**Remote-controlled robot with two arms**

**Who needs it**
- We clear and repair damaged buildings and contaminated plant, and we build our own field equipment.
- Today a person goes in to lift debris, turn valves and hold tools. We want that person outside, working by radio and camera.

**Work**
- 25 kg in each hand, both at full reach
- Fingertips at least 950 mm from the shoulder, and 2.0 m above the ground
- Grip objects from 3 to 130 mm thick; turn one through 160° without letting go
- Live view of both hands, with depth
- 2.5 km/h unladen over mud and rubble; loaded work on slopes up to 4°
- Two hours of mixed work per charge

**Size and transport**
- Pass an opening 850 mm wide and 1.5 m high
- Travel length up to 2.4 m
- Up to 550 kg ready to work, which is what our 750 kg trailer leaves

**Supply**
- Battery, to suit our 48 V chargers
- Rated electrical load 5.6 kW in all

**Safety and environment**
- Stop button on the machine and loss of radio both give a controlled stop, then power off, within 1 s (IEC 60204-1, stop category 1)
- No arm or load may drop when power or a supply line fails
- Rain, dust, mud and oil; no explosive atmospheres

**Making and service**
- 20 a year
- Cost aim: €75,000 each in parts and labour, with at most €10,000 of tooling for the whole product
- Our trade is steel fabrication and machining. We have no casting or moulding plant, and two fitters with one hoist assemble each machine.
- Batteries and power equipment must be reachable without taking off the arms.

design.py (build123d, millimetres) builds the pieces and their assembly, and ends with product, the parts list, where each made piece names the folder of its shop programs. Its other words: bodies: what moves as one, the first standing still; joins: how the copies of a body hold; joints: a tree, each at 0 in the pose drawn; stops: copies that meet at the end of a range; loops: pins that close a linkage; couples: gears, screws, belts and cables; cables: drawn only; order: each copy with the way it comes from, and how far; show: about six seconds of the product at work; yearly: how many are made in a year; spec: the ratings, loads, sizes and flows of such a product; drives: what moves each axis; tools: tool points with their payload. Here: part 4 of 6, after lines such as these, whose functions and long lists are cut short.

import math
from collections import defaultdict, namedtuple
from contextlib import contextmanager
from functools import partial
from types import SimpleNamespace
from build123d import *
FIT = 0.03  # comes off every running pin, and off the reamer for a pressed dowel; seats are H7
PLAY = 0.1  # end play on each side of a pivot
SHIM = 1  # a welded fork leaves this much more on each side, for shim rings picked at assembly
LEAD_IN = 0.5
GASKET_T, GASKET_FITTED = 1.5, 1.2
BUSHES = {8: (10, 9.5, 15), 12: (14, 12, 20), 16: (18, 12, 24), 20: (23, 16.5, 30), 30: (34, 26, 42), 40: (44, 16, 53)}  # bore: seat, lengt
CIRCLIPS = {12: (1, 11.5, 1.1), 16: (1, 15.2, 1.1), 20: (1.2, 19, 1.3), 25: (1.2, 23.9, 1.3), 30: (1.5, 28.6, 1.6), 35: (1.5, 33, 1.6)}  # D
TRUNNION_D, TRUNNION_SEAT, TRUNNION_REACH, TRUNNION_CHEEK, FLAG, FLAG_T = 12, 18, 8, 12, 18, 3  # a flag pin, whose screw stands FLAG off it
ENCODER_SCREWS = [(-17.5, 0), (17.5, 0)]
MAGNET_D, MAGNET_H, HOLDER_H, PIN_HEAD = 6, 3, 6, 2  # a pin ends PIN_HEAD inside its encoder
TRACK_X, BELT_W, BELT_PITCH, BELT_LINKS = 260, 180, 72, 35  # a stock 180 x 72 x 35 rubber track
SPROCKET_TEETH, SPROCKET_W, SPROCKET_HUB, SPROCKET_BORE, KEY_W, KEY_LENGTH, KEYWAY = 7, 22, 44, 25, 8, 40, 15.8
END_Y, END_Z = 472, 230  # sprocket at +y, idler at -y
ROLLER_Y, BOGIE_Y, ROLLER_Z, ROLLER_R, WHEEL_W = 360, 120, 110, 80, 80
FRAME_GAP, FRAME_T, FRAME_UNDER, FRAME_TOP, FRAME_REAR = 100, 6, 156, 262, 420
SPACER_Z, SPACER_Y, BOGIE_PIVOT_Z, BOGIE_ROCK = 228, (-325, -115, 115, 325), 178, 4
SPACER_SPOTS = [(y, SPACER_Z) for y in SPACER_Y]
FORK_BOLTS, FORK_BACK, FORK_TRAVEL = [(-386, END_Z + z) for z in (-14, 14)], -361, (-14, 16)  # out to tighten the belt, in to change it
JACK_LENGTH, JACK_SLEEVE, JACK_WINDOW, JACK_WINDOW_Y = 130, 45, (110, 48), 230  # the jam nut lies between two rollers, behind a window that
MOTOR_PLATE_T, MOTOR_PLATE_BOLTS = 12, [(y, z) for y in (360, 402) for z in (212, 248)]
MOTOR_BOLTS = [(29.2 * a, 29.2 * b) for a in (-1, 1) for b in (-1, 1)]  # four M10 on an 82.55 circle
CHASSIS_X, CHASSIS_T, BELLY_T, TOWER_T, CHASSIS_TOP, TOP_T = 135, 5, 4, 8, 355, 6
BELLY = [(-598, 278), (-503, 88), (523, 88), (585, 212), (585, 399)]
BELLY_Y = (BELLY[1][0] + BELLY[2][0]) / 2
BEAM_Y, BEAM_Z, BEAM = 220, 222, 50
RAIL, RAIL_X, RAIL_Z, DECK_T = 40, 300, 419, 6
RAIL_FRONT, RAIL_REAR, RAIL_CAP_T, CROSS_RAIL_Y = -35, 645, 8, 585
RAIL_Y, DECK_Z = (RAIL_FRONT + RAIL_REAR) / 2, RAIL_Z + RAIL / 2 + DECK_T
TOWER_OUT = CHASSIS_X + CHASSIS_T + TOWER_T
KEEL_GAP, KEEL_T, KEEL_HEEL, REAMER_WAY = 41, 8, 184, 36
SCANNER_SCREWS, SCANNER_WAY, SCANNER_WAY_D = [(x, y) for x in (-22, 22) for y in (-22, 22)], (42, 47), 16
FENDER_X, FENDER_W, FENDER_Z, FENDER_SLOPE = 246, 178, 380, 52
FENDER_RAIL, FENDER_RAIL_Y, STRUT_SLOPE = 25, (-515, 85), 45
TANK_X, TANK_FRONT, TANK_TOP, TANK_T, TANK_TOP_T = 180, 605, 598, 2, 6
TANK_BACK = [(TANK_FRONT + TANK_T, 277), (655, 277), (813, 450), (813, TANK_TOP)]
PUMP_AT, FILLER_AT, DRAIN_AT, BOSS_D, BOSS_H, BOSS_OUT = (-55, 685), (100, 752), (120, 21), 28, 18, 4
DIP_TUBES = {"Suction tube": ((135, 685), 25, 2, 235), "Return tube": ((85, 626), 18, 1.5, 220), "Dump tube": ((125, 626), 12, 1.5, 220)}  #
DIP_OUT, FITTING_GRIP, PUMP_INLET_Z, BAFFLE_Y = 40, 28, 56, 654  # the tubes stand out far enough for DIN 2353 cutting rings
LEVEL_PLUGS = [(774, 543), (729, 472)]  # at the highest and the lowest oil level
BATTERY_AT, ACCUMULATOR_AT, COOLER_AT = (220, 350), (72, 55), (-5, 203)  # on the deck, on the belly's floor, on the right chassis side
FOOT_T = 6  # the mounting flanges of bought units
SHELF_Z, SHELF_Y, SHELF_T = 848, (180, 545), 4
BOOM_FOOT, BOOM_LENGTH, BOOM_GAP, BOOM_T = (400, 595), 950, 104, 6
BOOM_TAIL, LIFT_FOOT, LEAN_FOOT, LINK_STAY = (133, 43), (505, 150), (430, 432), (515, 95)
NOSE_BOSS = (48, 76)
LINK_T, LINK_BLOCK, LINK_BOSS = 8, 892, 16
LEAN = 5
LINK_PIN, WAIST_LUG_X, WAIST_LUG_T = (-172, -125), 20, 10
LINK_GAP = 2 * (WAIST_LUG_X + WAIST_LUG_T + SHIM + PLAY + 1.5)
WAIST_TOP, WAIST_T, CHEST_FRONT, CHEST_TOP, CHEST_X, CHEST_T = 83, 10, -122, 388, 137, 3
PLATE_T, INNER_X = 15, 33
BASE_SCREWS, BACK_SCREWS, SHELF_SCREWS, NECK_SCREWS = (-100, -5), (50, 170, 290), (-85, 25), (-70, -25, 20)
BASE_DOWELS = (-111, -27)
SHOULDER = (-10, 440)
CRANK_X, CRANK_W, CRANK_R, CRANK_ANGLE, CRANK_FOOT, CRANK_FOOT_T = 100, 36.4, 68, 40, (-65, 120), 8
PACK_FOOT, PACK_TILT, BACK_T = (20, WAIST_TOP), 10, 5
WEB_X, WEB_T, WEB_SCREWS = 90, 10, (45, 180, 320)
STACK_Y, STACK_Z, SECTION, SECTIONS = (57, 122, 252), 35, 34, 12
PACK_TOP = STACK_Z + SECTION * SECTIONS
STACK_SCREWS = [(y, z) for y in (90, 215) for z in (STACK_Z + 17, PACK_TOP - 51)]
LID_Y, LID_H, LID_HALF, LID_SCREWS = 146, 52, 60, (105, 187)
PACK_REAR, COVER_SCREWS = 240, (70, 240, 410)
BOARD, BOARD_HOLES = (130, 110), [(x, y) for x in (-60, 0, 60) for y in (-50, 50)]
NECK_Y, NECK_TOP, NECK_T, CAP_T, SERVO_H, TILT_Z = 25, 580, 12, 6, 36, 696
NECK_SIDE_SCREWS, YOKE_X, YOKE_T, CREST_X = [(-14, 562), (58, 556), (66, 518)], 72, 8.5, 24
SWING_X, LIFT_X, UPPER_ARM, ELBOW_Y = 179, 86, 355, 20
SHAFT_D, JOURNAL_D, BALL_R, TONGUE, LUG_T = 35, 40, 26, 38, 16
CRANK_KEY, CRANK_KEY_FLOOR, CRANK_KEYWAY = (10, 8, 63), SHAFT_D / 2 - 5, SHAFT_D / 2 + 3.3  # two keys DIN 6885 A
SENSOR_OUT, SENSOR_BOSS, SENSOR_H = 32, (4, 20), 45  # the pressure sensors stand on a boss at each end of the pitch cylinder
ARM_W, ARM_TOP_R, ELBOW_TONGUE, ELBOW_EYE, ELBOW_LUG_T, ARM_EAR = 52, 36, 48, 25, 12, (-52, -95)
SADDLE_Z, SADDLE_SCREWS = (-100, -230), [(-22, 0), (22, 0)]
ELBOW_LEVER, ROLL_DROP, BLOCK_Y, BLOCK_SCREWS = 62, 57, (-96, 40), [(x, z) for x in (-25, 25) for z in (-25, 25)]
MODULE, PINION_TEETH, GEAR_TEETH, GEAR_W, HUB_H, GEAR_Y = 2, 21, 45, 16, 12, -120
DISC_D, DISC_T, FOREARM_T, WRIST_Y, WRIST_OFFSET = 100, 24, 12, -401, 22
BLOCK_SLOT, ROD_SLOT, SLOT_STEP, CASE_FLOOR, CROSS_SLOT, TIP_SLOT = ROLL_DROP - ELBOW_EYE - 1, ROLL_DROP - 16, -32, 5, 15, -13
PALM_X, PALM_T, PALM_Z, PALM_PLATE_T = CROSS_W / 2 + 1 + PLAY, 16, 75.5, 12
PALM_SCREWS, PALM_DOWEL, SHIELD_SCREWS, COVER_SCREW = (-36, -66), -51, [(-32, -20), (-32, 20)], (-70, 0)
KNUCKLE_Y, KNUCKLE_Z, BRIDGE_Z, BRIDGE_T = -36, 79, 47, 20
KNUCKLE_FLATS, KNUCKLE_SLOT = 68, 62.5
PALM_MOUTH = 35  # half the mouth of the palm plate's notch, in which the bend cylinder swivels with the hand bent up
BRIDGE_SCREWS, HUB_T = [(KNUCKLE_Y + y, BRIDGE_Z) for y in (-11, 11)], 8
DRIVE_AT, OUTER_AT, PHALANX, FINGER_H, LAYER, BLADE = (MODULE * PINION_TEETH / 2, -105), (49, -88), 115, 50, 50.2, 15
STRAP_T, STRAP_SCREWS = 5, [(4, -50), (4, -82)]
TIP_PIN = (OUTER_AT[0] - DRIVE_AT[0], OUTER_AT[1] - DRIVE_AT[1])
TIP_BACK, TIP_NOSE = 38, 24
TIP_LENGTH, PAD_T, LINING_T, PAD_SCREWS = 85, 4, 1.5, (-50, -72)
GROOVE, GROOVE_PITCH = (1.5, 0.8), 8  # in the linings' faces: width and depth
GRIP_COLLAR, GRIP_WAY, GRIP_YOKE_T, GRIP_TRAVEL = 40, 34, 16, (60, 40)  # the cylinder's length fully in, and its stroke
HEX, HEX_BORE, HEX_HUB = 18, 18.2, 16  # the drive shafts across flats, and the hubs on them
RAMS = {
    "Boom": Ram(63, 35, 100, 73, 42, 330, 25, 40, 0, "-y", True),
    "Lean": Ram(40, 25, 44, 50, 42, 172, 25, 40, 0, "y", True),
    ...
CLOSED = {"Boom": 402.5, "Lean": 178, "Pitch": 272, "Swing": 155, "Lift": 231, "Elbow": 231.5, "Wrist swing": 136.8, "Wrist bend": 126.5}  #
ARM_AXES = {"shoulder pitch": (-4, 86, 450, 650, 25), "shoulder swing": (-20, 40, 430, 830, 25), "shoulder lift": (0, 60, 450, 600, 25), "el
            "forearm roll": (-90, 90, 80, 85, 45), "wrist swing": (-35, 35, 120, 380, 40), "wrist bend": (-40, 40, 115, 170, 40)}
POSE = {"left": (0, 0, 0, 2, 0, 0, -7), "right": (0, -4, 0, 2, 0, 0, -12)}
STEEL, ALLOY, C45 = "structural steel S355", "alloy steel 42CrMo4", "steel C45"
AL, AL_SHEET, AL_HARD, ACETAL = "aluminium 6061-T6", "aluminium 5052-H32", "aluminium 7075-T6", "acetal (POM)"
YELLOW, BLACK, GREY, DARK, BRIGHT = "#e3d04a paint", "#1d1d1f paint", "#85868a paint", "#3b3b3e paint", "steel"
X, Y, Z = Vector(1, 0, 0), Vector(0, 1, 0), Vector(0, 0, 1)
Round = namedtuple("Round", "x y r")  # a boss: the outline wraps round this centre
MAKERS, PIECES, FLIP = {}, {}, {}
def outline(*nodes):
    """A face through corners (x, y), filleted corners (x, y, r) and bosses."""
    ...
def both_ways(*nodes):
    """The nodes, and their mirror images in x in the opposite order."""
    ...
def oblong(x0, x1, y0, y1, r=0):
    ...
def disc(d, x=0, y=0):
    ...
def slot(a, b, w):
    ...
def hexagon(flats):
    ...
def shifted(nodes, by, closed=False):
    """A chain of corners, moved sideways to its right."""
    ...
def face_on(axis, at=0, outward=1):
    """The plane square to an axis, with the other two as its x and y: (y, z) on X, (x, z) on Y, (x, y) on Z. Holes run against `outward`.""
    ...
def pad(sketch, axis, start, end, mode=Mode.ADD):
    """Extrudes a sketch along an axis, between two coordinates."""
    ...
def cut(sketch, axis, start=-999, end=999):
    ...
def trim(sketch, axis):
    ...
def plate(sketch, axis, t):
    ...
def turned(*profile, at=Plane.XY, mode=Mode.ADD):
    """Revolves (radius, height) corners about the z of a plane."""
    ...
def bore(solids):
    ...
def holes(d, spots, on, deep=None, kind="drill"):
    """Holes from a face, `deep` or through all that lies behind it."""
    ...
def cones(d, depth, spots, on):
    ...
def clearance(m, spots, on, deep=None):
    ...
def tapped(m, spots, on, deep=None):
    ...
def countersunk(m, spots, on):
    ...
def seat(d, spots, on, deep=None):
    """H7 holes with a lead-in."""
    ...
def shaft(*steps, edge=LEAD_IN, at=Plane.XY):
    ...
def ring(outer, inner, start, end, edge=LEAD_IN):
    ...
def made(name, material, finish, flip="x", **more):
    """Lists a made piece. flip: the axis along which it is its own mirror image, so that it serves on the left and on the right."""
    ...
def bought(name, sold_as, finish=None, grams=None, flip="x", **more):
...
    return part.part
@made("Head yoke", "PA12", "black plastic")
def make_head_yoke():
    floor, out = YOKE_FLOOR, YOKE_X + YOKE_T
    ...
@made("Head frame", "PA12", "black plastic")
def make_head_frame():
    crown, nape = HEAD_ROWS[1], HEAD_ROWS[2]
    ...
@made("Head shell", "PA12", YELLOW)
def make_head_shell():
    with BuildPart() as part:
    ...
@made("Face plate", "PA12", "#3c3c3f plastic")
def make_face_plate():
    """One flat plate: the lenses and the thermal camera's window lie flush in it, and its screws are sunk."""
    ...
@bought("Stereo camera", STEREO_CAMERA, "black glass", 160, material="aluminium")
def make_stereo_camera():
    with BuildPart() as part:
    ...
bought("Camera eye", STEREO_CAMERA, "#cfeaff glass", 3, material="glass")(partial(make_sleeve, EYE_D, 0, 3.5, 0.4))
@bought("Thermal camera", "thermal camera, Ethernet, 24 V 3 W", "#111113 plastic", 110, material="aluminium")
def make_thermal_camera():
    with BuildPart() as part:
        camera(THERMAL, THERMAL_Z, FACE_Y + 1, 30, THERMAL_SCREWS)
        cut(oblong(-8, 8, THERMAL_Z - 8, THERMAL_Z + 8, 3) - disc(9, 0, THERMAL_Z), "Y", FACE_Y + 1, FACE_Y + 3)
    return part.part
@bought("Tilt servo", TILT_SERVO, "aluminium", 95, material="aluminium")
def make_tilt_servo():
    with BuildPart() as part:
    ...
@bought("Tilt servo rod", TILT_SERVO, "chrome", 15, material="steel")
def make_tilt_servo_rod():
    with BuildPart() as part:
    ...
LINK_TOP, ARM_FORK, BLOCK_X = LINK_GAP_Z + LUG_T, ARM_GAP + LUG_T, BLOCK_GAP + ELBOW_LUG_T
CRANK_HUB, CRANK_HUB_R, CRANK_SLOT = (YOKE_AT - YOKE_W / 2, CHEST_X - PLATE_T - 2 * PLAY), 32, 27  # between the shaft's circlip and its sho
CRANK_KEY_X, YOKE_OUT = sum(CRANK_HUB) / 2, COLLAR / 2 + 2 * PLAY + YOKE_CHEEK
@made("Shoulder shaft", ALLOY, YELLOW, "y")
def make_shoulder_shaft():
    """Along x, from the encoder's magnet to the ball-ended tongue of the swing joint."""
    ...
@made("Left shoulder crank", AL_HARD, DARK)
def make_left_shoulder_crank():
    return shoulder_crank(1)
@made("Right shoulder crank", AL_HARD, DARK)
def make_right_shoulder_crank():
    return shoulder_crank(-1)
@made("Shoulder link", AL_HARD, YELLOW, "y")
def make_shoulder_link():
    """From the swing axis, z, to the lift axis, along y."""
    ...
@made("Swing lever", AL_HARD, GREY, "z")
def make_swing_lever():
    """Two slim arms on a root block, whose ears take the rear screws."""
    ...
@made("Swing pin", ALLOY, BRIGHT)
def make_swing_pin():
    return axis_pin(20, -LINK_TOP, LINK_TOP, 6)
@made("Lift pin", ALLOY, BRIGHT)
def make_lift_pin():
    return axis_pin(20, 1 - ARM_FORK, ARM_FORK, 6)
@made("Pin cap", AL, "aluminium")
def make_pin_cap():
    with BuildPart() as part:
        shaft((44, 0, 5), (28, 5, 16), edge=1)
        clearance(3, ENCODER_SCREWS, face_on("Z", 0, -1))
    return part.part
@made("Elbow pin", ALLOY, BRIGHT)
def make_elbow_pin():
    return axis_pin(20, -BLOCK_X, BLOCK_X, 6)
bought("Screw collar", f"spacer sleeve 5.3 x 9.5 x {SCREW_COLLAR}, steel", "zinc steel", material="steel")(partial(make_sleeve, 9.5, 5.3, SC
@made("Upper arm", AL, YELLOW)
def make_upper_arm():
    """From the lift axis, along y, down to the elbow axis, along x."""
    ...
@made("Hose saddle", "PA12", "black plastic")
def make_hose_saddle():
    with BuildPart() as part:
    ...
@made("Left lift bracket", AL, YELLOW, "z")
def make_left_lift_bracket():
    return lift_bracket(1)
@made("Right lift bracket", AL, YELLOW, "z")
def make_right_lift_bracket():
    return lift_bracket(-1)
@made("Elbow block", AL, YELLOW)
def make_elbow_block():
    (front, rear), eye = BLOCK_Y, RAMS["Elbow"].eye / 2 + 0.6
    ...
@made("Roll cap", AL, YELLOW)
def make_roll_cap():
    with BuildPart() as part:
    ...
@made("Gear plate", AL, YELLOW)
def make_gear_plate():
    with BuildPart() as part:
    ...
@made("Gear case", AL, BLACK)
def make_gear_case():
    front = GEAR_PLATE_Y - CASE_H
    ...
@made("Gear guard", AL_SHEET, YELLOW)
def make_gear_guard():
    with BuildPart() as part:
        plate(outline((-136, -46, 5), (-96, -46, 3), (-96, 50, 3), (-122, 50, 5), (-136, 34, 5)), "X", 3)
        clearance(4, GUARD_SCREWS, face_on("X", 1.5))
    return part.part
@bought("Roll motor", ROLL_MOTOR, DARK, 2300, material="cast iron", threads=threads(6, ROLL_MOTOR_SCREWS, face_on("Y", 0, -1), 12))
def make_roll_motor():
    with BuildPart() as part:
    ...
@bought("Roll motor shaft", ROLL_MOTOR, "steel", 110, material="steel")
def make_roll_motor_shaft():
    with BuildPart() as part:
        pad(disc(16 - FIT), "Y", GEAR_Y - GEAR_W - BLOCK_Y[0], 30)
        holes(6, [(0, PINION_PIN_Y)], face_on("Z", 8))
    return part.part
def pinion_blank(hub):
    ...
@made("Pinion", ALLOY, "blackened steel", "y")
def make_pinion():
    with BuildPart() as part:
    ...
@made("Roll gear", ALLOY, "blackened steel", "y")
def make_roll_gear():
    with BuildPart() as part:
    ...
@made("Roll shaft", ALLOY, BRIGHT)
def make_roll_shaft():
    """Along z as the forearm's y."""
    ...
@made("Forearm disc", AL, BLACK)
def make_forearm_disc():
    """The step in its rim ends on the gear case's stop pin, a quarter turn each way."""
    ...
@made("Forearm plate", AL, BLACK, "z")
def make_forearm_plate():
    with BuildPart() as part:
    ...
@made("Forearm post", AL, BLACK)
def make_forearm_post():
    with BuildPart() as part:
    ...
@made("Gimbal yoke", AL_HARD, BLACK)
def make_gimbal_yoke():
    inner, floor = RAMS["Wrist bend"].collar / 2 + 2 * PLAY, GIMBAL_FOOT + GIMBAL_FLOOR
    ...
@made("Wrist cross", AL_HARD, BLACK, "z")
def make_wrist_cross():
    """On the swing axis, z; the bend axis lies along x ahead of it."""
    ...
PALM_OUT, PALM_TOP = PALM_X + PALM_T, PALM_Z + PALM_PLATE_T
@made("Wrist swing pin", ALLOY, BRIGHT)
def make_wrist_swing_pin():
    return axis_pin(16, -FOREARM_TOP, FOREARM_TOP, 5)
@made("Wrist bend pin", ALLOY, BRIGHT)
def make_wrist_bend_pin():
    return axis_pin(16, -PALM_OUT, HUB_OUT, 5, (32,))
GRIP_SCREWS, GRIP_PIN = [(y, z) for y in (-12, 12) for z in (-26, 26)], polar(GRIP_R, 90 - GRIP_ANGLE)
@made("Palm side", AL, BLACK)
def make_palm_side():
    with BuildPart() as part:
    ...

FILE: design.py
@made("Palm plate", AL, BLACK)
def make_palm_plate():
    with BuildPart() as part:
        plate(outline(*both_ways((DRIVE_AT[0] + 14, DRIVE_AT[1] - 24, 16), (PALM_OUT + 2, OUTER_AT[1] - 8, 10), (PALM_OUT, -24, 4), (PALM_MOUTH, -24, 4), (22, -60, 16))), "Z", PALM_PLATE_T)
        on = face_on("Z", PALM_PLATE_T / 2)
        seat(BUSHES[12][0], [(s * DRIVE_AT[0], DRIVE_AT[1]) for s in (-1, 1)], on)
        seat(12, [(s * OUTER_AT[0], OUTER_AT[1]) for s in (-1, 1)], on)
        clearance(5, [(s * (PALM_X + PALM_T / 2), y) for s in (-1, 1) for y in PALM_SCREWS], on)
        seat(5 - FIT, [(s * (PALM_X + PALM_T / 2), PALM_DOWEL) for s in (-1, 1)], on)
        tapped(3, [(s * DRIVE_AT[0], DRIVE_AT[1] + y) for s in (-1, 1) for y, _ in ENCODER_SCREWS], on)
    return part.part


@made("Wrist bridge", AL, BLACK)
def make_wrist_bridge():
    with BuildPart() as part:
        plate(oblong(-PALM_X, PALM_X, KNUCKLE_Y - 16, KNUCKLE_Y + 16), "Z", BRIDGE_T)
        seat(BUSHES[20][0], [(0, KNUCKLE_Y)], face_on("Z", BRIDGE_T / 2))
        for s in (-1, 1):
            tapped(5, [(y, 0) for y, _ in BRIDGE_SCREWS], face_on("X", s * PALM_X, s), 13)
    return part.part


def shield(inset):
    corners = shifted([(-12, 58), (-50, 58), (-92, 10), (-92, -10), (-50, -58), (-12, -58), (16, -14), (16, 14)], -inset, closed=True)
    with BuildPart() as part:
        plate(outline(*[(*p, 4) for p in corners]), "X", 2)
        on = face_on("X", 1)
        holes(17, [(0, 0)], on)
        clearance(4, SHIELD_SCREWS + ENCODER_SCREWS[:1], on)
        clearance(5, [COVER_SCREW], on)
    return part.part


@made("Wrist shield", AL_SHEET, YELLOW)
def make_wrist_shield():
    return shield(0)


@made("Wrist cover", AL_SHEET, BLACK)
def make_wrist_cover():
    return shield(3)


@made("Encoder plate", AL_SHEET, YELLOW)
def make_encoder_plate():
    with BuildPart() as part:
        plate(outline(Round(0, 0, 32), Round(-12, 0, 38)), "X", 3)
        on = face_on("X", 1.5)
        holes(17, [(0, 0)], on)
        clearance(4, SHIELD_SCREWS, on)
        tapped(3, ENCODER_SCREWS, on)
    return part.part


@made("Encoder hub", AL, "aluminium")
def make_encoder_hub():
    with BuildPart() as part:
        ring(60, 17, 0, HUB_T, 1)
        clearance(3, ENCODER_SCREWS, face_on("Z", HUB_T))
    return part.part


@made("Knuckle", ALLOY, "blackened steel")
def make_knuckle():
    """A clevis on a stem that swivels in the wrist bridge."""
    _, groove, wide = CIRCLIPS[20]
    clip, foot, half = BRIDGE_Z - BRIDGE_T / 2 - PLAY, BRIDGE_Z + BRIDGE_T / 2 + 1.5 + PLAY, GRIPS["Knuckle pin"][1] / 2
    with BuildPart() as part:
        shaft((20 - FIT, clip - wide - 2, clip - wide), (groove, clip - wide, clip), (20 - FIT, clip, foot), (36, foot, KNUCKLE_Z + 12))
        for s in (-1, 1):
            cut(oblong(*sorted((s * half, s * 30)), -30, 30), "Z", KNUCKLE_FLATS, 200)
        cut(oblong(-RAMS["Wrist bend"].eye / 2 - 2 * PLAY, RAMS["Wrist bend"].eye / 2 + 2 * PLAY, -30, 30), "Z", KNUCKLE_SLOT, 200)
        seat(12, [(0, KNUCKLE_Z)], face_on("X", half))
    return part.part


def drive_hexagon(flats):
    return Rot(Z=30) * hexagon(flats)


def drive_shaft(magnet):
    """Hexagon bar with a journal at each end."""
    shoulder, corner = PALM_Z - 1 - PLAY, HEX / math.sqrt(3)
    upper, lower = ([(corner, shoulder - 1.5), (corner - 1.5, shoulder), (6 - FIT / 2, shoulder), (6 - FIT / 2, end - LEAD_IN), (6 - FIT / 2 - LEAD_IN, end), (0, end)]
                    for end in (PALM_TOP + PIN_HEAD * magnet, PALM_TOP))
    with BuildPart() as part:
        turned(*upper, *[(r, -z) for r, z in lower[::-1]])
        trim(drive_hexagon(HEX), "Z")
        if magnet:
            glue_pocket(face_on("Z", PALM_TOP + PIN_HEAD))
    return part.part


@made("Finger shaft", ALLOY, BRIGHT)
def make_finger_shaft():
    return drive_shaft(True)


@made("Thumb shaft", ALLOY, BRIGHT)
def make_thumb_shaft():
    return drive_shaft(False)


def hexagon_bore(top, screw_z=0):
    """It carries the torque; a set screw on a flat takes up its play and holds the hub along the shaft."""
    holes(HEX, [(0, 0)], face_on("Z", top))
    cones(HEX + 2 * LEAD_IN, LEAD_IN, [(0, 0)], face_on("Z", top))
    bore(Solid.extrude(Plane.XY.offset(top) * drive_hexagon(HEX_BORE), -Z * 99))
    tapped(5, [(0, screw_z)], face_on("X", HEX_HUB + 0.5), 12)


@made("Drive link", AL_HARD, DARK, "z")
def make_drive_link():
    with BuildPart() as part:
        plate(outline(Round(0, 0, HEX_HUB), Round(0, -PHALANX, 9)), "Z", BLADE)
        hexagon_bore(BLADE / 2)
        seat(BUSHES[8][0], [(0, -PHALANX)], face_on("Z", BLADE / 2))
    return part.part


@made("Grip crank", ALLOY, "blackened steel", "z")
def make_grip_crank():
    with BuildPart() as part:
        plate(outline(Round(0, 0, HEX_HUB), Round(*GRIP_PIN, 9)), "Z", BLADE)
        seat(8 + FIT, [GRIP_PIN], face_on("Z", BLADE / 2))
        hexagon_bore(BLADE / 2)
    return part.part


@made("Grip gear", ALLOY, "blackened steel", "y")
def make_grip_gear():
    with BuildPart() as part:
        pinion_blank(HEX_HUB)
        hexagon_bore(GEAR_W, -HUB_H / 2)
    return part.part


@made("Finger link", AL_HARD, DARK, "z")
def make_finger_link():
    with BuildPart() as part:
        plate(outline(Round(0, 0, 9.5), (-3.5, -14, 6), (-3.5, 14 - PHALANX, 6), Round(0, -PHALANX, 9), (14, 22 - PHALANX, 4), (14, -20, 4)), "Z", FINGER_H)
        cut(disc(13, 15.5, -66), "Z")
        for s in (-1, 1):
            cut(oblong(-20, 20, -200, 19 - PHALANX), "Z", s * BLADE / 2, s * 30)
            tapped(4, STRAP_SCREWS, face_on("Z", s * FINGER_H / 2, s), 11)
        seat(BUSHES[12][0], [(0, 0)], face_on("Z", FINGER_H / 2))
        seat(BUSHES[8][0], [(0, -PHALANX)], face_on("Z", BLADE / 2))
    return part.part


@made("Finger strap", STEEL, "zinc steel", "z")
def make_finger_strap():
    """On the outer face of the top and the bottom finger, it guards the tip's joint and takes the tip's thrust."""
    with BuildPart() as part:
        plate(outline(Round(*STRAP_SCREWS[0], 7), Round(0, -PHALANX, 9)), "Z", STRAP_T)
        clearance(4, STRAP_SCREWS, face_on("Z", STRAP_T / 2))
        holes(8.5, [(0, -PHALANX)], face_on("Z", STRAP_T / 2))
    return part.part


@made("Finger spacer", AL, DARK)
def make_finger_spacer():
    with BuildPart() as part:
        ring(15, 12.2, -FINGER_H / 2, FINGER_H / 2, 0.3)
    return part.part


TIP_FACE, TIP_H = PAD_T + LINING_T + 0.5 - DRIVE_AT[0], FINGER_H - 4 * PLAY


@made("Fingertip", AL_HARD, DARK, "z")
def make_fingertip():
    with BuildPart() as part:
        plate(outline((TIP_FACE, 10, 5), (TIP_FACE, -TIP_LENGTH), (TIP_NOSE, -TIP_LENGTH, 3), (TIP_BACK, -58, 4), Round(*TIP_PIN, 10)), "Z", TIP_H)
        cut(disc(13, TIP_BACK + 1.5, -34), "Z")
        cut(slot((14, -30), (14, -62), 20), "Z")
        cut(oblong(TIP_SLOT, 99, -BLADE / 2 - 2 * PLAY, BLADE / 2 + 2 * PLAY), "X")
        seat(8 - FIT, [(0, 0), TIP_PIN], face_on("Z", TIP_H / 2))
        tapped(4, [(y, 0) for y in PAD_SCREWS], face_on("X", TIP_FACE, -1), 12)
    return part.part


PAD_HEIGHTS = {"Finger": FINGER_H, "Thumb": 2 * LAYER + FINGER_H}


def pad_outline(digit):
    return oblong(-TIP_LENGTH - 2, -36, -PAD_HEIGHTS[digit] / 2, PAD_HEIGHTS[digit] / 2, 3)


def finger_pad(digit):
    with BuildPart() as part:
        pad(pad_outline(digit), "X", TIP_FACE - PAD_T, TIP_FACE)
        countersunk(4, [(y, 0) for y in PAD_SCREWS], face_on("X", TIP_FACE - PAD_T, -1))
    return part.part


def lining(digit):
    """With 600 N of grip, dry rubber holds nearly four times the rated load. Crossed grooves let oil out from under it."""
    with BuildPart() as part:
        pad(pad_outline(digit), "X", TIP_FACE - PAD_T - LINING_T, TIP_FACE - PAD_T)
        holes(10, [(y, 0) for y in PAD_SCREWS], face_on("X", TIP_FACE - PAD_T))
        (wide, deep), face, half = GROOVE, TIP_FACE - PAD_T - LINING_T, PAD_HEIGHTS[digit] / 2
        middle, rows = -(TIP_LENGTH + 38) / 2, int((half - 6) / GROOVE_PITCH)
        for k in range(-2, 3):
            cut(Pos(middle + GROOVE_PITCH * k, 0) * centred((wide, 2 * half + 2), r=0), "X", face - 1, face + deep)
        for k in range(-rows, rows + 1):
            cut(Pos(middle, GROOVE_PITCH * k) * centred((60, wide), r=0), "X", face - 1, face + deep)
    return part.part


@made("Finger pad", STEEL, DARK, "z")
def make_finger_pad():
    return finger_pad("Finger")


@made("Thumb pad", STEEL, DARK, "z")
def make_thumb_pad():
    return finger_pad("Thumb")


@made("Finger lining", "rubber NBR", "black rubber", "z")
def make_finger_lining():
    return lining("Finger")


@made("Thumb lining", "rubber NBR", "black rubber", "z")
def make_thumb_lining():
    return lining("Thumb")


@made("Grip yoke", AL_HARD, BLACK)
def make_grip_yoke():
    """The grip cylinder swings in it, so that its rod takes no side force."""
    with BuildPart() as part:
        plate(centred((46, 64)) - centred((GRIP_WAY, GRIP_COLLAR + 4 * PLAY), r=10), "X", GRIP_YOKE_T)
        clearance(5, GRIP_SCREWS, face_on("X", GRIP_YOKE_T / 2))
        seat(8 - FIT, [(0, 0)], face_on("Z", 32))
    return part.part


GRIP_RAM = f"hydraulic cylinder 20/12 x {GRIP_TRAVEL[1]}, trunnions and fork, M10 ports, 180 bar, with a hose-burst valve in each port"


@bought("Grip barrel", GRIP_RAM, DARK, 260, material="steel")
def make_grip_barrel():
    with BuildPart() as part:
        shaft((30, -28, 38), edge=1)
        plate(disc(14), "X", GRIP_COLLAR)
        cut(disc(12.1), "Z", -24, 38)
        for s in (-1, 1):
            holes(8 + FIT, [(0, 0)], face_on("X", s * GRIP_COLLAR / 2, s), 8.4)
    return part.part


@bought("Grip rod", GRIP_RAM, "chrome", 90, material="steel, hard chromed")
def make_grip_rod():
    with BuildPart() as part:
        pad(disc(12), "Z", -83, -16)
        plate(outline(Round(0, 0, 7), (-7, -17), (7, -17)), "X", 24)
        cut(oblong(-BLADE / 2 - 2 * PLAY, BLADE / 2 + 2 * PLAY, -13.5, 20), "Y")
        cut(disc(8 - FIT), "X")
    return part.part


# ---------------------------------------------------------------- assembly, in the order of work
# Screws of M8 and over are of class 10.9. Every thread in metal that has no lock nut or lock washer is set in threadlocker.
PLACES, BODIES = defaultdict(list), defaultdict(list)
JOINS, JOINTS, LOOPS, COUPLES, STOPS, DRIVES, TOOLS, CABLES, ORDER = ([] for _ in range(9))
BENCHES = [ORDER]
ORIGIN = Vector(0, 0, 0)


def along(at, axis, x=None):
    """A place whose z lies along the axis."""
    return Location(Plane(Vector(at), x_dir=x, z_dir=axis))


def numbers(v):
    """Unrounded, so that the cylinders' and the fingers' loops close exactly."""
    return [c + 0 for c in v]

class Link:
    """A body and its frame. Everything is laid out for the left side; side -1 gives the mirror image."""

    def __init__(self, body, frame=Pos(), side=1):
        self.body, self.frame, self.side = body, frame, side

    def on(self, place=Pos(), body=None, side=None):
        return Link(body or self.body, self.frame * place, side or self.side)

    def left(self, p):
        return (self.frame * Pos(Vector(p))).position

    def local(self, other, p):
        return (self.frame.inverse() * Pos(other.left(p))).position

    def point(self, p):
        x, y, z = self.left(p)
        return numbers((self.side * x, y, z))

    def way(self, v):
        x, y, z = self.left(v) - self.left(ORIGIN)
        return numbers((self.side * x, y, z))

    def axis(self, v):
        """An axis of rotation, so that both sides move alike."""
        return [self.side * c for c in self.way(v)]

    def place(self, piece, at=Pos()):
        inner = self.on(at if isinstance(at, Location) else Pos(Vector(at)))
        flipped = FLIP[piece] if self.side < 0 else ""
        x, z = (Vector(inner.way(v)) * (-1 if flipped == n else 1) for v, n in ((X, "x"), (Z, "z")))
        PLACES[piece].append(Location(Plane(inner.point(ORIGIN), x_dir=x, z_dir=z)))
        BODIES[self.body].append(name := f"{piece}-{len(PLACES[piece])}")
        return name

    def step(self, names, way, travel=400, path=None):
        BENCHES[-1].append({"put": names, **({"path": [self.way(v) for v in path]} if path else {"from": self.way(way), "travel": travel})})

    def put(self, piece, at=Pos(), way=Z, travel=400, path=None, **joins):
        """Puts a copy in from a way; joins: weld=[copies], press=[copies] and so on."""
        self.step([name := self.place(piece, at)], way, travel, path)
        JOINS.extend([name, other, kind] for kind, others in joins.items() for other in others)
        return name

    def screws(self, piece, spots, on, beyond=()):
        """beyond: the way out from where they are clear of their holes."""
        out, travel = on(spots[0])[1], float(piece.replace("x", " ").split()[-1]) + 3
        self.step([self.place(piece, along(*on(p))) for p in spots], out, travel, beyond and [out * travel, *beyond])

    def pin(self, piece, at, axis, beyond=(), clip_beyond=(), **joins):
        """A headed pin, centred on its grip, and its circlip; on a welded fork a shim pack lies between them."""
        d, grip, *shim = GRIPS[piece]
        name = self.put(piece, along(Vector(at) + axis * (grip / 2), axis), axis, grip + 10, beyond and [axis * (grip + 10), *beyond], **joins)
        if shim:
            self.put(f"Shim pack {d}", along(Vector(at) - axis * (grip / 2), -axis), -axis, 15)
        self.circlip(d, Vector(at) - axis * (grip / 2 + sum(shim) + 2.5 * PLAY), -axis, name, clip_beyond)

    def circlip(self, d, at, axis, shaft, beyond=()):
        self.put(f"Circlip {d}", along(at, axis), axis, 15, beyond and [axis * 15, *beyond], snap=[shaft])

    def bush(self, d, at, out, housing, length=None):
        """Pressed in from `out`, with its flange on the face at `at`."""
        self.put(bush(d, length), along(at, out), out, (length or BUSHES[d][1]) + 1, press=[housing])

    def encoder(self, at, out, x, length=12):
        seated = self.on(along(at, out, x))
        name = seated.put("Encoder", way=Z, travel=20)
        seated.screws(screw("Cap screw", 3, length), ENCODER_SCREWS, face_on("Z", 5))
        return name

    def magnet(self, at, out, pin):
        """`at` lies on the face that the encoder stands on."""
        end = self.on(along(Vector(at) + out * PIN_HEAD, out))
        end.put("Magnet", Z * (HOLDER_H - MAGNET_H), travel=10, glue=[end.put("Magnet holder", travel=10, glue=[pin])])

    def dowels(self, d, length, spots, on, holder):
        """Pressed in flush with the holder's face; they locate the piece behind it."""
        for at, out in map(on, spots):
            self.put(dowel(d, length), along(at - out * length, out), out, length + 3, press=[holder])

    def bearing(self, size, rings, at, out, housing, shaft):
        """Its outer ring goes with this link, its inner ring with `rings`."""
        outer, inner = self.place(f"Bearing {size} outer", along(at, out)), self.on(body=rings).place(f"Bearing {size} inner", along(at, out))
        self.step([outer, inner], out, 60)
        JOINS.extend([[outer, housing, "press"]] + [[inner, shaft, "press"]] * bool(shaft))
        return inner


@contextmanager
def bench(name, link, way=Z, travel=400, path=None):
    """What is put in here is built aside, and then goes in as one."""
    BENCHES.append([])
    yield
    steps = BENCHES.pop()
    BENCHES[-1].append({"group": name, "steps": steps})
    link.step([f"@{name}"], way, travel, path)


def hinge(name, parent, child, axis, span=None, at=ORIGIN, **more):
    JOINTS.append({"name": name, "type": "hinge", "on": parent.body, "moves": child.body, "at": child.point(at), "axis": child.axis(axis), **({"range": list(span)} if span else {}), **more})


def slide(name, parent, child, axis, span, kind="slide"):
    JOINTS.append({"name": name, "type": kind, "on": parent.body, "moves": child.body, "at": child.point(ORIGIN), "axis": child.way(axis), "range": list(span)})


def drive(joint, by, rated, peak, speed, brake=True):
    # Only the track and roll motors have a brake: a cylinder is held by its check or counterbalance valves, the tilt servo by its screw
    DRIVES.append({"joint": joint, "by": by, "rated": rated, "peak": peak, "speed": speed, "brake": brake})


def ram(kind, name, parent, foot, child, eye, axis, guide="slide", closed=None):
    """Lays a cylinder from a point of the parent to one of the child; its pins lie along the parent's axis. Gives barrel, rod and their two copies."""
    reach = parent.local(child, eye) - Vector(foot)
    barrel = parent.on(along(foot, reach, axis), f"{name} barrel")
    rod = barrel.on(Pos(0, 0, reach.length), f"{name} rod")
    closed, stroke = (CLOSED[kind], RAMS[kind].stroke) if kind in RAMS else closed
    hinge(f"{name} barrel", parent, barrel, X)
    slide(f"{name} rod", barrel, rod, Z, (round(closed - reach.length, 1), round(closed + stroke - reach.length, 1)), guide)
    for x in (0,) if guide == "slide" else (-8, 8):  # a rod that turns is steered by both ends of its pin
        LOOPS.append({"between": [rod.body, child.body], "at": rod.point(X * x), "axis": rod.way(X)})
    case = next(piece for piece in (f"{name.capitalize()} barrel", f"{kind} barrel", kind) if piece in MAKERS)
    return barrel, rod, [barrel.place(case), rod.place(f"{kind} rod")]


def trunnions(link, at, axis, flag, collar, cheeks, piece="Trunnion pin", thick=TRUNNION_CHEEK):
    """A flag pin through the cheek on each side of a cylinder's collar; flag: the way to its screw."""
    for out, cheek in zip((axis, -axis), cheeks):
        seated = link.on(along(Vector(at) + out * (collar / 2 + 2 * PLAY + thick), out, flag))
        seated.put(piece, travel=30, press=[cheek])
        seated.screws(screw("Button screw", 5, 12), [(FLAG, 0)], face_on("Z", FLAG_T))


chassis = Link("chassis")
BODIES["chassis"] = []
SIDES = {"left": chassis, "right": chassis.on(side=-1)}
ENDS, TANK_ROOF = [chassis.on(Pos(0, BELLY_Y, 0) * Rot(Z=turn)) for turn in (0, 180)], TANK_TOP + TANK_TOP_T
SCANNER_WAYS = [end.on(Pos(0, -BELLY_Y, 0) * along(*leg(BELLY, 2, BELLY_T)(SCANNER_WAY), X)) for end in ENDS]
FILLER, DRAIN = (chassis.on(place * Pos(0, 0, BOSS_OUT)) for place in (Pos(*FILLER_AT, TANK_ROOF), along(*leg(TANK_BACK, 0, TANK_T)(DRAIN_AT), X)))
BELLY_FLOOR, PUMP_Z = BELLY[1][1] + BELLY_T / 2, TANK_ROOF + GASKET_FITTED
cooler = chassis.on(along((-CHASSIS_X, *COOLER_AT), X, Y))


def weld_tub():
    """The first weldment. Both pairs of holes in its keels are reamed in line before towers and deck go on: the upper pair lies clear above the sides."""
    with bench("tub", chassis):
        belly = chassis.put("Belly pan")
        sides = [c.put("Chassis side", (CHASSIS_X + CHASSIS_T / 2, 0, 0), X, weld=[belly]) for c in SIDES.values()]
        beams = [chassis.put("Cross beam", (0, y, BEAM_Z), X, 600, weld=sides) for y in (-BEAM_Y, BEAM_Y)]
        rib = chassis.put("Keel rib", (0, LIFT_FOOT[0], BELLY_FLOOR), weld=[belly, *sides])
        for c in SIDES.values():
            c.put("Keel", ((KEEL_GAP + KEEL_T) / 2, 0, 0), weld=[belly, beams[1], rib])
        for at in about(ACCUMULATOR_AT, feet(ACCUMULATOR)[1:3]):
            chassis.put("Weld stud", (*at, BELLY_FLOOR), travel=20, weld=[belly])
    return belly, sides, beams


def weld_chassis(belly, sides, beams):
    """What is welded to the reamed tub; none of it touches the keels."""
    knob = chassis.put("Nose knob", KNOB_AT, weld=[belly])
    top = chassis.put("Top plate", (0, 0, CHASSIS_TOP), weld=sides)
    chassis.put("Bumper", weld=[top, knob])
    for end in ENDS:
        for piece in ("Scanner shelf", "Scanner guard"):
            end.put(piece, way=Y, weld=[belly])
    cross = chassis.put("Cross rail", (0, CROSS_RAIL_Y, RAIL_Z), weld=sides)
    for c, side in zip(SIDES.values(), sides):
        c.put("Lashing eye", X * (CHASSIS_X + CHASSIS_T + 4), X, weld=[side])
        tower = c.put("Tower plate", (TOWER_OUT - TOWER_T / 2, 0, 0), X, weld=[side, cross])
        stays = [c.put(piece, Z * (BEAM_Z - (BEAM + FRAME_T) / 2), X, weld=[side, beam]) for piece, beam in zip(("Front stay", "Motor stay"), beams)]
        c.put("Inner track plate", (INNER_PLATE_X + FRAME_T / 2, 0, 0), X, weld=[*beams, *stays])
        beside = c.on(Pos(TOWER_OUT + FENDER_RAIL / 2, 0, FENDER_Z - FENDER_RAIL / 2))
        rail = beside.put("Fender rail", way=X, weld=[tower])
        strut = beside.put("Fender strut", Pos(0, FENDER_RAIL_Y[1], 0) * Rot(X=STRUT_SLOPE), X, weld=[rail, tower])
        c.put("Fender carrier", (FENDER_X, 0, 0), weld=[rail])
        stub = c.put("Deck stub", (*STUB_AT, RAIL_Z), X, weld=[tower])
        rail = c.put("Deck rail", (RAIL_X, RAIL_Y, RAIL_Z), X, weld=[stub, cross])
        for y, s in ((RAIL_FRONT, -1), (RAIL_REAR, 1)):
            c.put("Rail cap", (RAIL_X, y + s * RAIL_CAP_T / 2, RAIL_Z), X, weld=[rail])
        c.put("Deck brace", Y * BRACE_Y, X, weld=[side, rail])
        c.put("Deck plate", (0, 0, DECK_Z - DECK_T / 2), X, weld=[rail, tower, strut])
    with bench("tank", chassis, Y):
        front = chassis.put("Tank front", way=Y)
        back = chassis.put("Tank back", way=Y, weld=[front])
        ends = [c.put("Tank side", (TANK_X - TANK_T / 2, 0, 0), X, weld=[front, back]) for c in SIDES.values()]
        brackets = [c.put("Tank bracket", X * (TANK_X + 2), X, weld=[end]) for c, end in zip(SIDES.values(), ends)]
        for c, end in zip(SIDES.values(), ends):
            for at in LEVEL_PLUGS:
                c.put("Level boss", along((TANK_X - TANK_T, *at), -X), -X, 30, weld=[end])
        chassis.put("Tank baffle", weld=ends[:1])
        top = chassis.put("Tank top", (0, 0, TANK_TOP), weld=[front, back, *ends])
        for port_, wall in ((FILLER, top), (DRAIN, back)):
            port_.put("Tank boss", travel=30, weld=[wall])
        for name, (at, *_) in DIP_TUBES.items():
            chassis.put(name, (*at, TANK_ROOF + DIP_OUT), weld=[top])
        for at in about(PUMP_AT, feet(PUMP)):
            chassis.put("Weld stud", (*at, TANK_ROOF), travel=20, weld=[top])
    JOINS.extend([[piece, cross, "weld"] for piece in (front, *brackets)] + [[front, side, "weld"] for side in sides])


def fit_wheel(track, name, piece, kind, y, z, **way):
    """A wheel on its axle, on two 6204 bearings."""
    hub = track.on(along((0, y, z), X))
    wheel = hub.on(body=name)
    with bench(name, track, **way):
        tread = wheel.put(piece)
        pin = hub.put(f"{kind} axle")
        for s in (-1, 1):
            wheel.bearing(6204, track.body, Z * s * BEARING_Z, Z * s, tread, pin)
            hub.put(f"{kind} collar", along(Z * s * (BEARING_Z + 14), Z * s), Z * s, 60)
    hinge(name, track, wheel, Z)
    return tread


def nut(link, m, at, out):
    link.put(f"Lock nut M{m}", along(at, out), out, 25)


def bogie_side(name, bogie, s):
    with bench(name, bogie, X if s > 0 else -Z):
        side = bogie.put("Bogie plate", X * s * (BOGIE_X + FRAME_T / 2), -X * s)
        stop = bogie.put("Bogie stop", X * s * (BOGIE_X - FRAME_T / 2), -X * s, weld=[side])
        if s > 0:
            bogie.put("Bogie pin", along(Z * BOGIE_PIVOT_Z, X), -X, press=[side])
    return stop


def build_track(name, base, inner):
    track = base.on(Pos(TRACK_X, 0, 0))
    bogie, flange = track.on(body=f"{name} bogie"), track.on(Pos(-FRAME_GAP / 2, END_Y, END_Z))
    sprocket = flange.on(along(ORIGIN, X, Y), f"{name} sprocket")
    with bench(f"{name} track drive", track, X):
        track.put("Motor plate", X * (MOTOR_PLATE_T - FRAME_GAP) / 2, X)
        flange.step(motor := [flange.place("Track motor"), sprocket.place("Track motor shaft")], -X)
        flange.screws(screw("Hex bolt", 10, 25), MOTOR_BOLTS, face_on("X", MOTOR_PLATE_T))
    for y, z in sorted(MOTOR_PLATE_BOLTS, key=lambda p: (p[1], -p[0])):  # from the corner between motor and stay outward, so that a spanner gets to each nut
        track.screws(screw("Hex bolt", 10, 35), [(y, z)], face_on("X", MOTOR_PLATE_T - FRAME_GAP / 2))
        track.put("Lock nut M10", along((-FRAME_OUT, y, z), -X), path=[-X * 25, Z * 100, X * 400])
    sprocket.put("Key", (0, 8.5, KEY_X), Y, 20)
    teeth = sprocket.put("Sprocket", (0, 0, SPROCKET_X))
    sprocket.put("Sprocket washer", (0, 0, SPROCKET_X + SPROCKET_W / 2))
    sprocket.put("Lock washer", (0, 0, SPROCKET_X + SPROCKET_W / 2 + 3))
    sprocket.screws(screw("Hex bolt", 8, 20), [(0, 0)], face_on("Z", SPROCKET_X + SPROCKET_W / 2 + 5.5))
    hinge(f"{name} track", track, sprocket, Z)
    drive(f"{name} track", motor, 165, 185, 595)  # 100 and 110 bar across the motor at 85 %; turning on the spot on concrete asks 145 Nm; 3 km/h takes 13 L/min

    track.put("Tension bar", along((0, *SPACER_SPOTS[0]), X, Y), X)
    track.put("Jack sleeve", along((0, SPACER_Y[0] + TENSION_HEX / 2, SPACER_Z), Y), Y, 25)
    track.put("Nut M12", along((0, SPACER_Y[0] + TENSION_HEX / 2 + JACK_SLEEVE, SPACER_Z), Y), Y, 25)
    track.screws(screw("Hex bolt", 12, JACK_LENGTH), [(0, SPACER_Z)], face_on("Y", FORK_BACK + JACK_LENGTH))  # the jack screw; its jam nut bears on the bar through the sleeve
    for at in SPACER_SPOTS[1:]:
        track.put("Frame spacer", along((0, *at), X), X)
    for at in SPACER_SPOTS:
        nut(track, 16, (-FRAME_OUT, *at), -X)
    with bench(f"{name} idler fork", track, path=[-Y * 10, X * 400]):
        web = track.put("Fork web")
        for s in (-1, 1):
            cheek = track.put("Fork cheek", X * s * (FORK_OUT - FRAME_T / 2), X * s, weld=[web])
            for y, z in FORK_BOLTS:
                track.put("Weld nut", along((s * FORK_IN, y, z), -X * s, Z), Z, 60, weld=[cheek])
        wheels = {f"{name} idler": fit_wheel(track, f"{name} idler", "Idler", "Idler", -END_Y, END_Z, way=-Y)}
        for s in (-1, 1):
            nut(track, 16, (s * FORK_OUT, -END_Y, END_Z), X * s)
    track.bush(20, (-FRAME_OUT, 0, BOGIE_PIVOT_Z), -X, inner, 11.5)
    stop = bogie_side(f"{name} inner bogie plate", bogie, -1)
    rollers = [(bogie, "Bogie", y, BOGIE_X + FRAME_T) if abs(y) == BOGIE_Y else (track, "Roller", y, FRAME_OUT) for y in (-ROLLER_Y, -BOGIE_Y, BOGIE_Y, ROLLER_Y)]
    for k, (carrier, kind, y, out) in enumerate(rollers, 1):
        wheels[f"{name} roller {k}"] = fit_wheel(carrier, f"{name} roller {k}", "Road roller", kind, y, ROLLER_Z, way=X)
        nut(carrier, 16, (-out, y, ROLLER_Z), -X)
    with bench(f"{name} outer plate", track, X):
        track.bush(20, (FRAME_OUT, 0, BOGIE_PIVOT_Z), X, track.put("Outer track plate", (FRAME_OUT - FRAME_T / 2, 0, 0), X), 11.5)
    bogie_side(f"{name} outer bogie plate", bogie, 1)
    for s in (-1, 1):
        track.put("Slot plate", (FRAME_OUT + 1.5, s * (SPACER_Y[2] + SPACER_Y[3]) / 2, SPACER_Z), X)
        track.screws(screw("Hex bolt", 10, 20), FORK_BOLTS, face_on("X", s * FRAME_OUT, s))
    for carrier, _, y, out in rollers:
        nut(carrier, 16, (out, y, ROLLER_Z), X)
    for at in SPACER_SPOTS:
        nut(track, 16, (FRAME_OUT + 3, *at), X)
    hinge(bogie.body, track, bogie, X, (-BOGIE_ROCK, BOGIE_ROCK), Z * BOGIE_PIVOT_Z, holds_by="load")  # the ground rocks it
    STOPS.extend({"joint": bogie.body, "at": s * BOGIE_ROCK, "between": [stop, inner]} for s in (-1, 1))
    belt = track.place("Track belt")  # it circulates round the wheels, but is listed with the chassis
    COUPLES.extend({"follows": joint, "drive": f"{name} track", "between": [tread, teeth], "belt": belt} for joint, tread in wheels.items())
    return belt


boom = chassis.on(Pos(0, *BOOM_FOOT), "boom")
torso = boom.on(Pos(0, -BOOM_LENGTH, 0) * Rot(X=LEAN), "torso")
pack = torso.on(PACK)
ENTRIES = {name: pack.on(along((x, BOX_FRONT, z), -Y, X * s)) for name, s, (x, z) in zip(("right", "left"), (-1, 1), PACK_BOARDS)}  # before each arm's valve driver
LINK_CHORD = Vector(0, *LEAN_FOOT) - torso.left((0, *LINK_PIN))
link = chassis.on(Pos(torso.left((0, *LINK_PIN))) * Rot(X=math.degrees(math.atan2(LINK_CHORD.Z, LINK_CHORD.Y))), "link")
lean_barrel = chassis.on(along((0, *LEAN_FOOT), -LINK_CHORD, X), "lean barrel")
RAMS_FITTED = {"lean": ("Lean", lean_barrel)}


def pair(link):
    return [link, link.on(side=-1)]


def shims(link, d, at, x, way):
    for c in pair(link):
        c.put(f"Shim {d}", along((x, *at), X), way, 80)


def build_boom():
    barrel, _, cylinder = ram("Boom", "boom", chassis, (0, *LIFT_FOOT), boom, (0, *BOOM_TAIL), X)
    RAMS_FITTED["boom"] = ("Boom", barrel)
    chassis.step(cylinder, Z, 600)
    chassis.pin("Boom cylinder pin", (0, *LIFT_FOOT), X, [-Y * 150, Z * 700], press=["Keel-1"])
    hinge("boom", chassis, boom, -X, (-6, 36))  # from just over the nose to just under the hood's brow
    drive("boom", cylinder, 3200, 3600, 10)  # it lifts by pulling; a port relief holds its push to 80 bar

    with bench("link", chassis, Z, 600):
        block = link.put("Link block", (0, LINK_BLOCK, 0))
        stay = link.put("Link stay", (0, *LINK_STAY))
        plates = [c.put("Link plate", ((LINK_GAP + LINK_T) / 2, 0, 0), X, weld=[block, stay]) for c in pair(link)]
        for c, side in zip(pair(link), plates):
            boss = c.put("Link boss", along(X * LINK_GAP / 2, X), X, weld=[side])
            c.bush(20, X * LINK_GAP / 2, -X, boss)
        link.step(cylinder := [lean_barrel.place("Lean barrel"), link.place("Lean rod", along((0, LINK_BLOCK + 40, 0), -Y, X))], Y, 60)
    chassis.pin("Boom cylinder pin", (0, *LEAN_FOOT), X, press=["Keel-1"])
    hinge("lean barrel", chassis, lean_barrel, X)
    slide("torso lean", lean_barrel, link, Y, (-13, 30))  # forward is plus
    drive("torso lean", cylinder, 9000, 15000, 25)

    with bench("boom", boom, Z, 600):
        tube = boom.put("Foot tube", along(ORIGIN, X))
        for c in pair(boom):
            c.put("Boom tail", ((KEEL_GAP + KEEL_T) / 2, 0, 0), X, weld=[tube])
        webs = [boom.put("Boom top"), boom.put("Boom floor", way=-Z)]
        bosses = []
        for c in pair(boom):
            cheek = c.put("Boom cheek", ((BOOM_GAP + BOOM_T) / 2, 0, 0), X, weld=[tube, *webs])
            bosses.append(c.put("Nose boss", along((0, -BOOM_LENGTH, 0), X), X, weld=[cheek]))
        for c, boss in zip(pair(boom), bosses):
            c.bush(30, (FOOT_TUBE, 0, 0), X, tube)
            c.bush(30, (NOSE_BOSS[1], -BOOM_LENGTH, 0), X, boss)
    shims(chassis, 30, BOOM_FOOT, TOWER_OUT - TOWER_T - SHIM, Z)
    chassis.pin("Foot pin", (0, *BOOM_FOOT), X, press=["Tower plate-1"])
    boom.pin("Boom cylinder pin", (0, *BOOM_TAIL), X, press=["Boom tail-1"])


def bolt_down(link, piece, at, spots, m, length):
    base = link.on(Pos(Vector(at)))
    name = base.put(piece)
    base.screws(screw("Cap screw", m, length), spots, face_on("Z", FOOT_T))
    return name


def mount_board(on):
    """A valve driver on six standoffs; z = 0 is the far face of their sheet."""
    on.put("Valve driver", (0, 0, 8), travel=30)
    on.screws(screw("Cap screw", 3, 6), BOARD_HOLES, face_on("Z", 9.6))


def standoffs(on, sheet):
    for x, y in BOARD_HOLES:
        on.put("Standoff", (x, y, 0), -Z, 15, press=[sheet])


def nut_down(base, spots):
    for x, y in spots:
        base.put("Washer M6", (x, y, FOOT_T), travel=16)
        base.put("Lock nut M6", (x, y, FOOT_T + 1.6), travel=16)


def fit_tub():
    cooler.put("Oil cooler", path=[Z * 10, Y * 700])
    cooler.screws(screw("Cap screw", 5, 12), feet(COOLER), face_on("Z", FOOT_T))
    floor = chassis.on(Pos(*ACCUMULATOR_AT, BELLY_FLOOR))
    floor.put("Accumulator", travel=600)
    nut_down(floor, feet(ACCUMULATOR)[1:3])


def fit_power():
    suction, *_, length = DIP_TUBES["Suction tube"]
    pump, mouth = chassis.on(Pos(*PUMP_AT, PUMP_Z)), TANK_ROOF + DIP_OUT
    chassis.put("Strainer", (*suction, mouth - length), path=[-Z * 21, -X * PUMP_INLET[0], Z * 500], press=["Suction tube-1"])
    for name in ("Return", "Dump"):
        chassis.put(f"{name} elbow", (*DIP_TUBES[f"{name} tube"][0], mouth), travel=60, crimp=[f"{name} tube-1"])
    chassis.put("Tank gasket", (*PUMP_AT, TANK_ROOF))
    with bench("power pack", pump):
        pump.put("Power pack")
        coupling = chassis.put("Suction coupling", (*suction, mouth), -Z, 30)
    JOINS.append([coupling, "Suction tube-1", "crimp"])
    nut_down(pump, feet(PUMP))
    for port_, piece in ((FILLER, "Filler cap"), (DRAIN, "Drain plug")):
        port_.put("Sealing ring", travel=10)
        port_.put(piece, Z * 1.5, travel=90)
    for c in SIDES.values():
        for at in LEVEL_PLUGS:
            c.put("Level ring", along((TANK_X, *at), X), X, 10)
        c.screws(screw("Button screw", 5, 10), LEVEL_PLUGS, face_on("X", TANK_X + 1))
    for c in SIDES.values():
        bolt_down(c, "Battery", (*BATTERY_AT, DECK_Z), feet(BATTERY, 12), 6, 12)
    with bench("shelf", chassis):
        shelf, board = chassis.put("Shelf"), chassis.on(Pos(*SHELF_BOARD_AT, SHELF_Z - SHELF_T / 2))
        chassis.put("Shelf trim", Z * (SHELF_Z + SHELF_T / 2), travel=10, snap=[shelf])
        standoffs(board, shelf)
        mount_board(board)
        for name, (_, _, base, _, at) in ELECTRICS.items():
            s = -1 if name == "Overload controller" else 1  # it hangs under the shelf, whose top is full
            bolt_down(chassis.on(along((*at, SHELF_Z + s * SHELF_T / 2), Z * s, X)), name, ORIGIN, electrics_screws(base), 4, 10)
    chassis.screws(screw("Cap screw", 6, 12), SHELF_BOLTS, face_on("Z", SHELF_FOOT_Z + SHELF_T / 2))


def build_torso():
    with bench("waist", torso):
        base, forks = torso.put("Waist plate"), []
        for c in pair(torso):
            c.put("Waist lug", (WAIST_LUG_X + WAIST_LUG_T / 2, 0, 0), -Z, weld=[base])
            c.put("Waist ear", (WAIST_EAR_X + WAIST_EAR_T / 2, 0, 0), -Z, weld=[base])
            forks.append([c.put("Cylinder foot", (CRANK_X + s * (CRANK_W - CRANK_FOOT_T) / 2, 0, 0), weld=[base]) for s in (-1, 1)])
        with bench("chest", torso):
            torso.put("Neck shelf")
            torso.put("Neck plate")
            for s in (-1, 1):
                torso.screws(screw("Button screw", 4, 5), NECK_SIDE_SCREWS, face_on("X", s * NECK_T / 2, s))
            torso.screws(screw("Cap screw", 6, 25), [(0, y) for y in NECK_SCREWS], face_on("Z", NECK_FOOT - NECK_SHELF_T, -1))
            for name, c in zip(SIDES, pair(torso)):
                with bench(f"{name} rib", c, X):
                    rib = c.put("Torso rib", (INNER_X + PLATE_T / 2, 0, 0), X)
                    c.bush(20, (INNER_X + PLATE_T, *SHOULDER), X, rib)
                    c.encoder((INNER_X, *SHOULDER), -X, Y)
                c.screws(screw("Cap screw", 6, 30), [(y, NECK_FOOT - NECK_SHELF_T / 2) for y in SHELF_SCREWS], face_on("X", INNER_X + PLATE_T))
            for name, c in zip(SIDES, pair(torso)):
                fit_shoulder(name, c)
        for c, (_, outer) in zip(pair(torso), forks):
            c.dowels(6, 20, [(x, y) for x in PLATE_XS[2:] for y in BASE_DOWELS], face_on("Z", WAIST_UNDER, -1), base)
            c.pin("Pitch cylinder pin", (CRANK_X, *CRANK_FOOT), X, press=[outer])  # through the hole in the torso's side
        torso.screws(screw("Cap screw", 8, 30), [(x, y) for x in PLATE_XS for y in BASE_SCREWS], face_on("Z", WAIST_UNDER, -1))
        with bench("back plate", pack, Y):
            back = pack.put("Back plate", way=Y)
            for x in (-BACK_WAY_X, BACK_WAY_X):
                pack.put("Back trim", along(X * x, -Y, X), -Y, 10, snap=[back])
        pack.screws(screw("Cap screw", 6, 20), [(x, z) for x in PLATE_XS for z in BACK_SCREWS], face_on("Y", BACK_T))
    shims(torso, 30, (0, 0), WAIST_EAR_X - SHIM, -Y)
    torso.pin("Waist pin", ORIGIN, X, press=["Waist ear-1"])
    shims(torso, 20, LINK_PIN, WAIST_LUG_X + WAIST_LUG_T, -Y)
    torso.put("Link pin", along((0, *LINK_PIN), X), X, 160)
    for c in pair(torso):
        c.put("Washer M16", along((LINK_PIN_X, *LINK_PIN), X), X, 30)
        nut(c, 16, (LINK_PIN_X + 3, *LINK_PIN), X)
    hinge("waist", boom, torso, X)
    LOOPS.append({"between": ["link", "torso"], "at": link.point(ORIGIN), "axis": [1, 0, 0]})

    with bench("valve pack", pack, Y, 60):
        for name, c in zip(SIDES, pair(pack)):
            with bench(f"{name} valves", c, X):
                c.put("Pack web", (WEB_X + WEB_T / 2, 0, 0), X)
                c.put("Valve stack", (WEB_X + WEB_T, 0, (STACK_Z + PACK_TOP) / 2), X)
                c.screws(screw("Cap screw", 6, 20), STACK_SCREWS, face_on("X", WEB_X, -1))
        with bench("driver cover", pack, Y):
            cover = pack.put("Pack cover", way=Y)
            for x, z in PACK_BOARDS:
                standoffs(board := pack.on(along((x, PACK_REAR + 2, z), -Y, X)), cover)
                mount_board(board)
            pack.put("Box gasket", way=-Y)
            box = pack.put("Driver box", way=-Y)
            pack.screws(tapping_screw(13), BOX_SCREWS, face_on("Y", PACK_REAR + 2))
            for entry in ENTRIES.values():
                entry.put("Cable entry", travel=10, snap=[box])
        pack.screws(screw("Button screw", 4, 12), [(s * (WEB_X + WEB_T / 2), z) for s in (-1, 1) for z in COVER_SCREWS], face_on("Y", PACK_REAR + 2))
        lid = pack.on(Pos(0, LID_Y, PACK_TOP))
        with bench("beacon", lid):
            lid.put("Pack lid")
            lid.put("Beacon", (0, 0, LID_H))
            lid.screws(screw("Cap screw", 4, 12), BEACON_SCREWS, face_on("Z", LID_H - 4, -1))
        lid.screws(screw("Cap screw", 4, 14), [(s * (WEB_X + WEB_T / 2), y - LID_Y) for s in (-1, 1) for y in LID_SCREWS], face_on("Z", 5))
        bolt_down(pack.on(along(*leg(WEB_BROW, 0, 0, -1)((0, SWITCH_SCREWS[0][1])), X)), "Network switch", ORIGIN, [(x, 0) for x, _ in SWITCH_SCREWS], 4, 14)
    pack.screws(screw("Cap screw", 5, 20), [(s * (WEB_X + WEB_T / 2), z) for s in (-1, 1) for z in WEB_SCREWS], face_on("Y", 0, -1))


ARMS = {}


def fit_shoulder(name, side):
    """The torso's side with the pitch shaft, its crank and cylinder, built on the bench and pushed into the rib's bush."""
    pitch = side.on(Pos(0, *SHOULDER) * Rot(X=-POSE[name][0]), f"{name} shoulder")
    crank = pitch.on(Rot(X=CRANK_ANGLE))
    barrel, _, cylinder = ram("Pitch", f"{name} pitch", side, (CRANK_X, *CRANK_FOOT), crank, (CRANK_X, -CRANK_R, 0), X)
    RAMS_FITTED[f"{name} pitch"] = ("Pitch", barrel)
    with bench(f"{name} shoulder", side, X):
        side.bush(JOURNAL_D, (CHEST_X, *SHOULDER), X, side.put("Torso side", (CHEST_X - PLATE_T / 2, 0, 0), X))
        with bench(f"{name} shoulder shaft", pitch, X):
            spindle = pitch.put("Shoulder shaft", way=X)
            pitch.magnet(X * INNER_X, -X, spindle)
        for s in (-1, 1):
            pitch.put("Crank key", along((CRANK_KEY_X, s * CRANK_KEY_FLOOR, 0), X, -Z * s), Y * s, 20)
        with bench(f"{name} crank", crank, -X):
            lever = crank.put(f"{name.title()} shoulder crank")
            side.step(cylinder, -Z)
            crank.pin("Crank pin", (CRANK_HUB[0] + GRIPS["Crank pin"][1] / 2, -CRANK_R, 0), X)
            for at, out in (on((0, -SENSOR_OUT)) for on in sensor_seats(RAMS["Pitch"])):
                barrel.put("Pressure sensor", along(at, out, X), path=[out * 12, -Y * 100])
        pitch.circlip(SHAFT_D, X * (CRANK_HUB[0] - PLAY / 2), -X, spindle, [-X * 30])
    arm_axis(name, "shoulder pitch", side, pitch, -X, cylinder)
    ARMS[name] = SimpleNamespace(pitch=pitch, spindle=spindle, crank=lever)


def pivot(inner, tongue, piece, at, axis, cross, size, spot=0, end=None):
    """An axis pin goes in along its axis and is locked to the inner link by a spring pin from `cross`."""
    place = along(at, axis, cross)
    with bench(f"{inner.body} {piece.lower()}", inner, axis, 2 * end + 10):
        pin = inner.put(piece, place)
        inner.magnet(Vector(at) + axis * end, axis, pin)
    inner.put(spring_pin(*size), along(Vector(at) + axis * spot - cross * (size[1] / 2), cross), cross, 70, press=[tongue, pin])

def build_arm(name):
    _, swung, lifted, bent, rolled, yawed, nodded = POSE[name]
    arm = ARMS[name]
    arm.swing = arm.pitch.on(Pos(SWING_X, 0, 0) * Rot(Z=swung), f"{name} shoulder link")
    arm.upper = arm.swing.on(Pos(LIFT_X, 0, 0) * Rot(Y=-lifted), f"{name} upper arm")
    arm.elbow = arm.upper.on(Pos(0, ELBOW_Y, -UPPER_ARM) * Rot(X=bent) * Pos(0, 0, -ROLL_DROP), f"{name} elbow")
    arm.fore = arm.elbow.on(Rot(Y=rolled), f"{name} forearm")
    arm.cross = arm.fore.on(Pos(0, WRIST_Y, 0) * Rot(Z=yawed), f"{name} wrist")
    arm.hand = arm.cross.on(Pos(0, -WRIST_OFFSET, 0) * Rot(X=nodded), f"{name} hand")
    upper, elbow = arm.upper, arm.elbow

    bone = build_upper_arm(name, arm)
    cylinder = arm_ram("Elbow", name, upper, (0, *ARM_EAR), elbow, (0, -ELBOW_LEVER, ROLL_DROP), X)
    upper.step(cylinder, -Y)
    upper.pin("Elbow top pin", (0, *ARM_EAR), X)
    arm_axis(name, "elbow", upper, elbow, X, cylinder, Z * ROLL_DROP)
    with bench(f"{name} lower arm", elbow, path=[-Z * 62, -Y * 400]):
        build_elbow(name, arm)
        build_wrist(name, arm)
    pivot(upper, bone, "Elbow pin", (0, ELBOW_Y, -UPPER_ARM), X, Y, (6, 30), end=BLOCK_X)
    elbow.encoder((BLOCK_X, 0, ROLL_DROP), X, Y)
    elbow.pin("Elbow rod pin", (0, -ELBOW_LEVER, ROLL_DROP), X, clip_beyond=[Z * 28, -Y * 70, Z * 100, -Y * 700])


def arm_ram(kind, name, *ends, **more):
    barrel, _, copies = ram(kind, joint := f"{name} {kind.lower()}", *ends, **more)
    RAMS_FITTED[joint] = (kind, barrel)
    return copies


def arm_axis(name, joint, parent, child, axis, motor, at=ORIGIN):
    low, high, *rating = ARM_AXES[joint]
    now = POSE[name][list(ARM_AXES).index(joint)]
    hinge(f"{name} {joint}", parent, child, axis, (low - now, high - now), at)
    drive(f"{name} {joint}", motor, *rating)


def saddle(link, at, out, across, length=10):
    seated = link.on(along(at, out, across))
    seated.put("Hose saddle", travel=20)
    seated.screws(screw("Cap screw", 4, length), SADDLE_SCREWS, face_on("Z", 4))
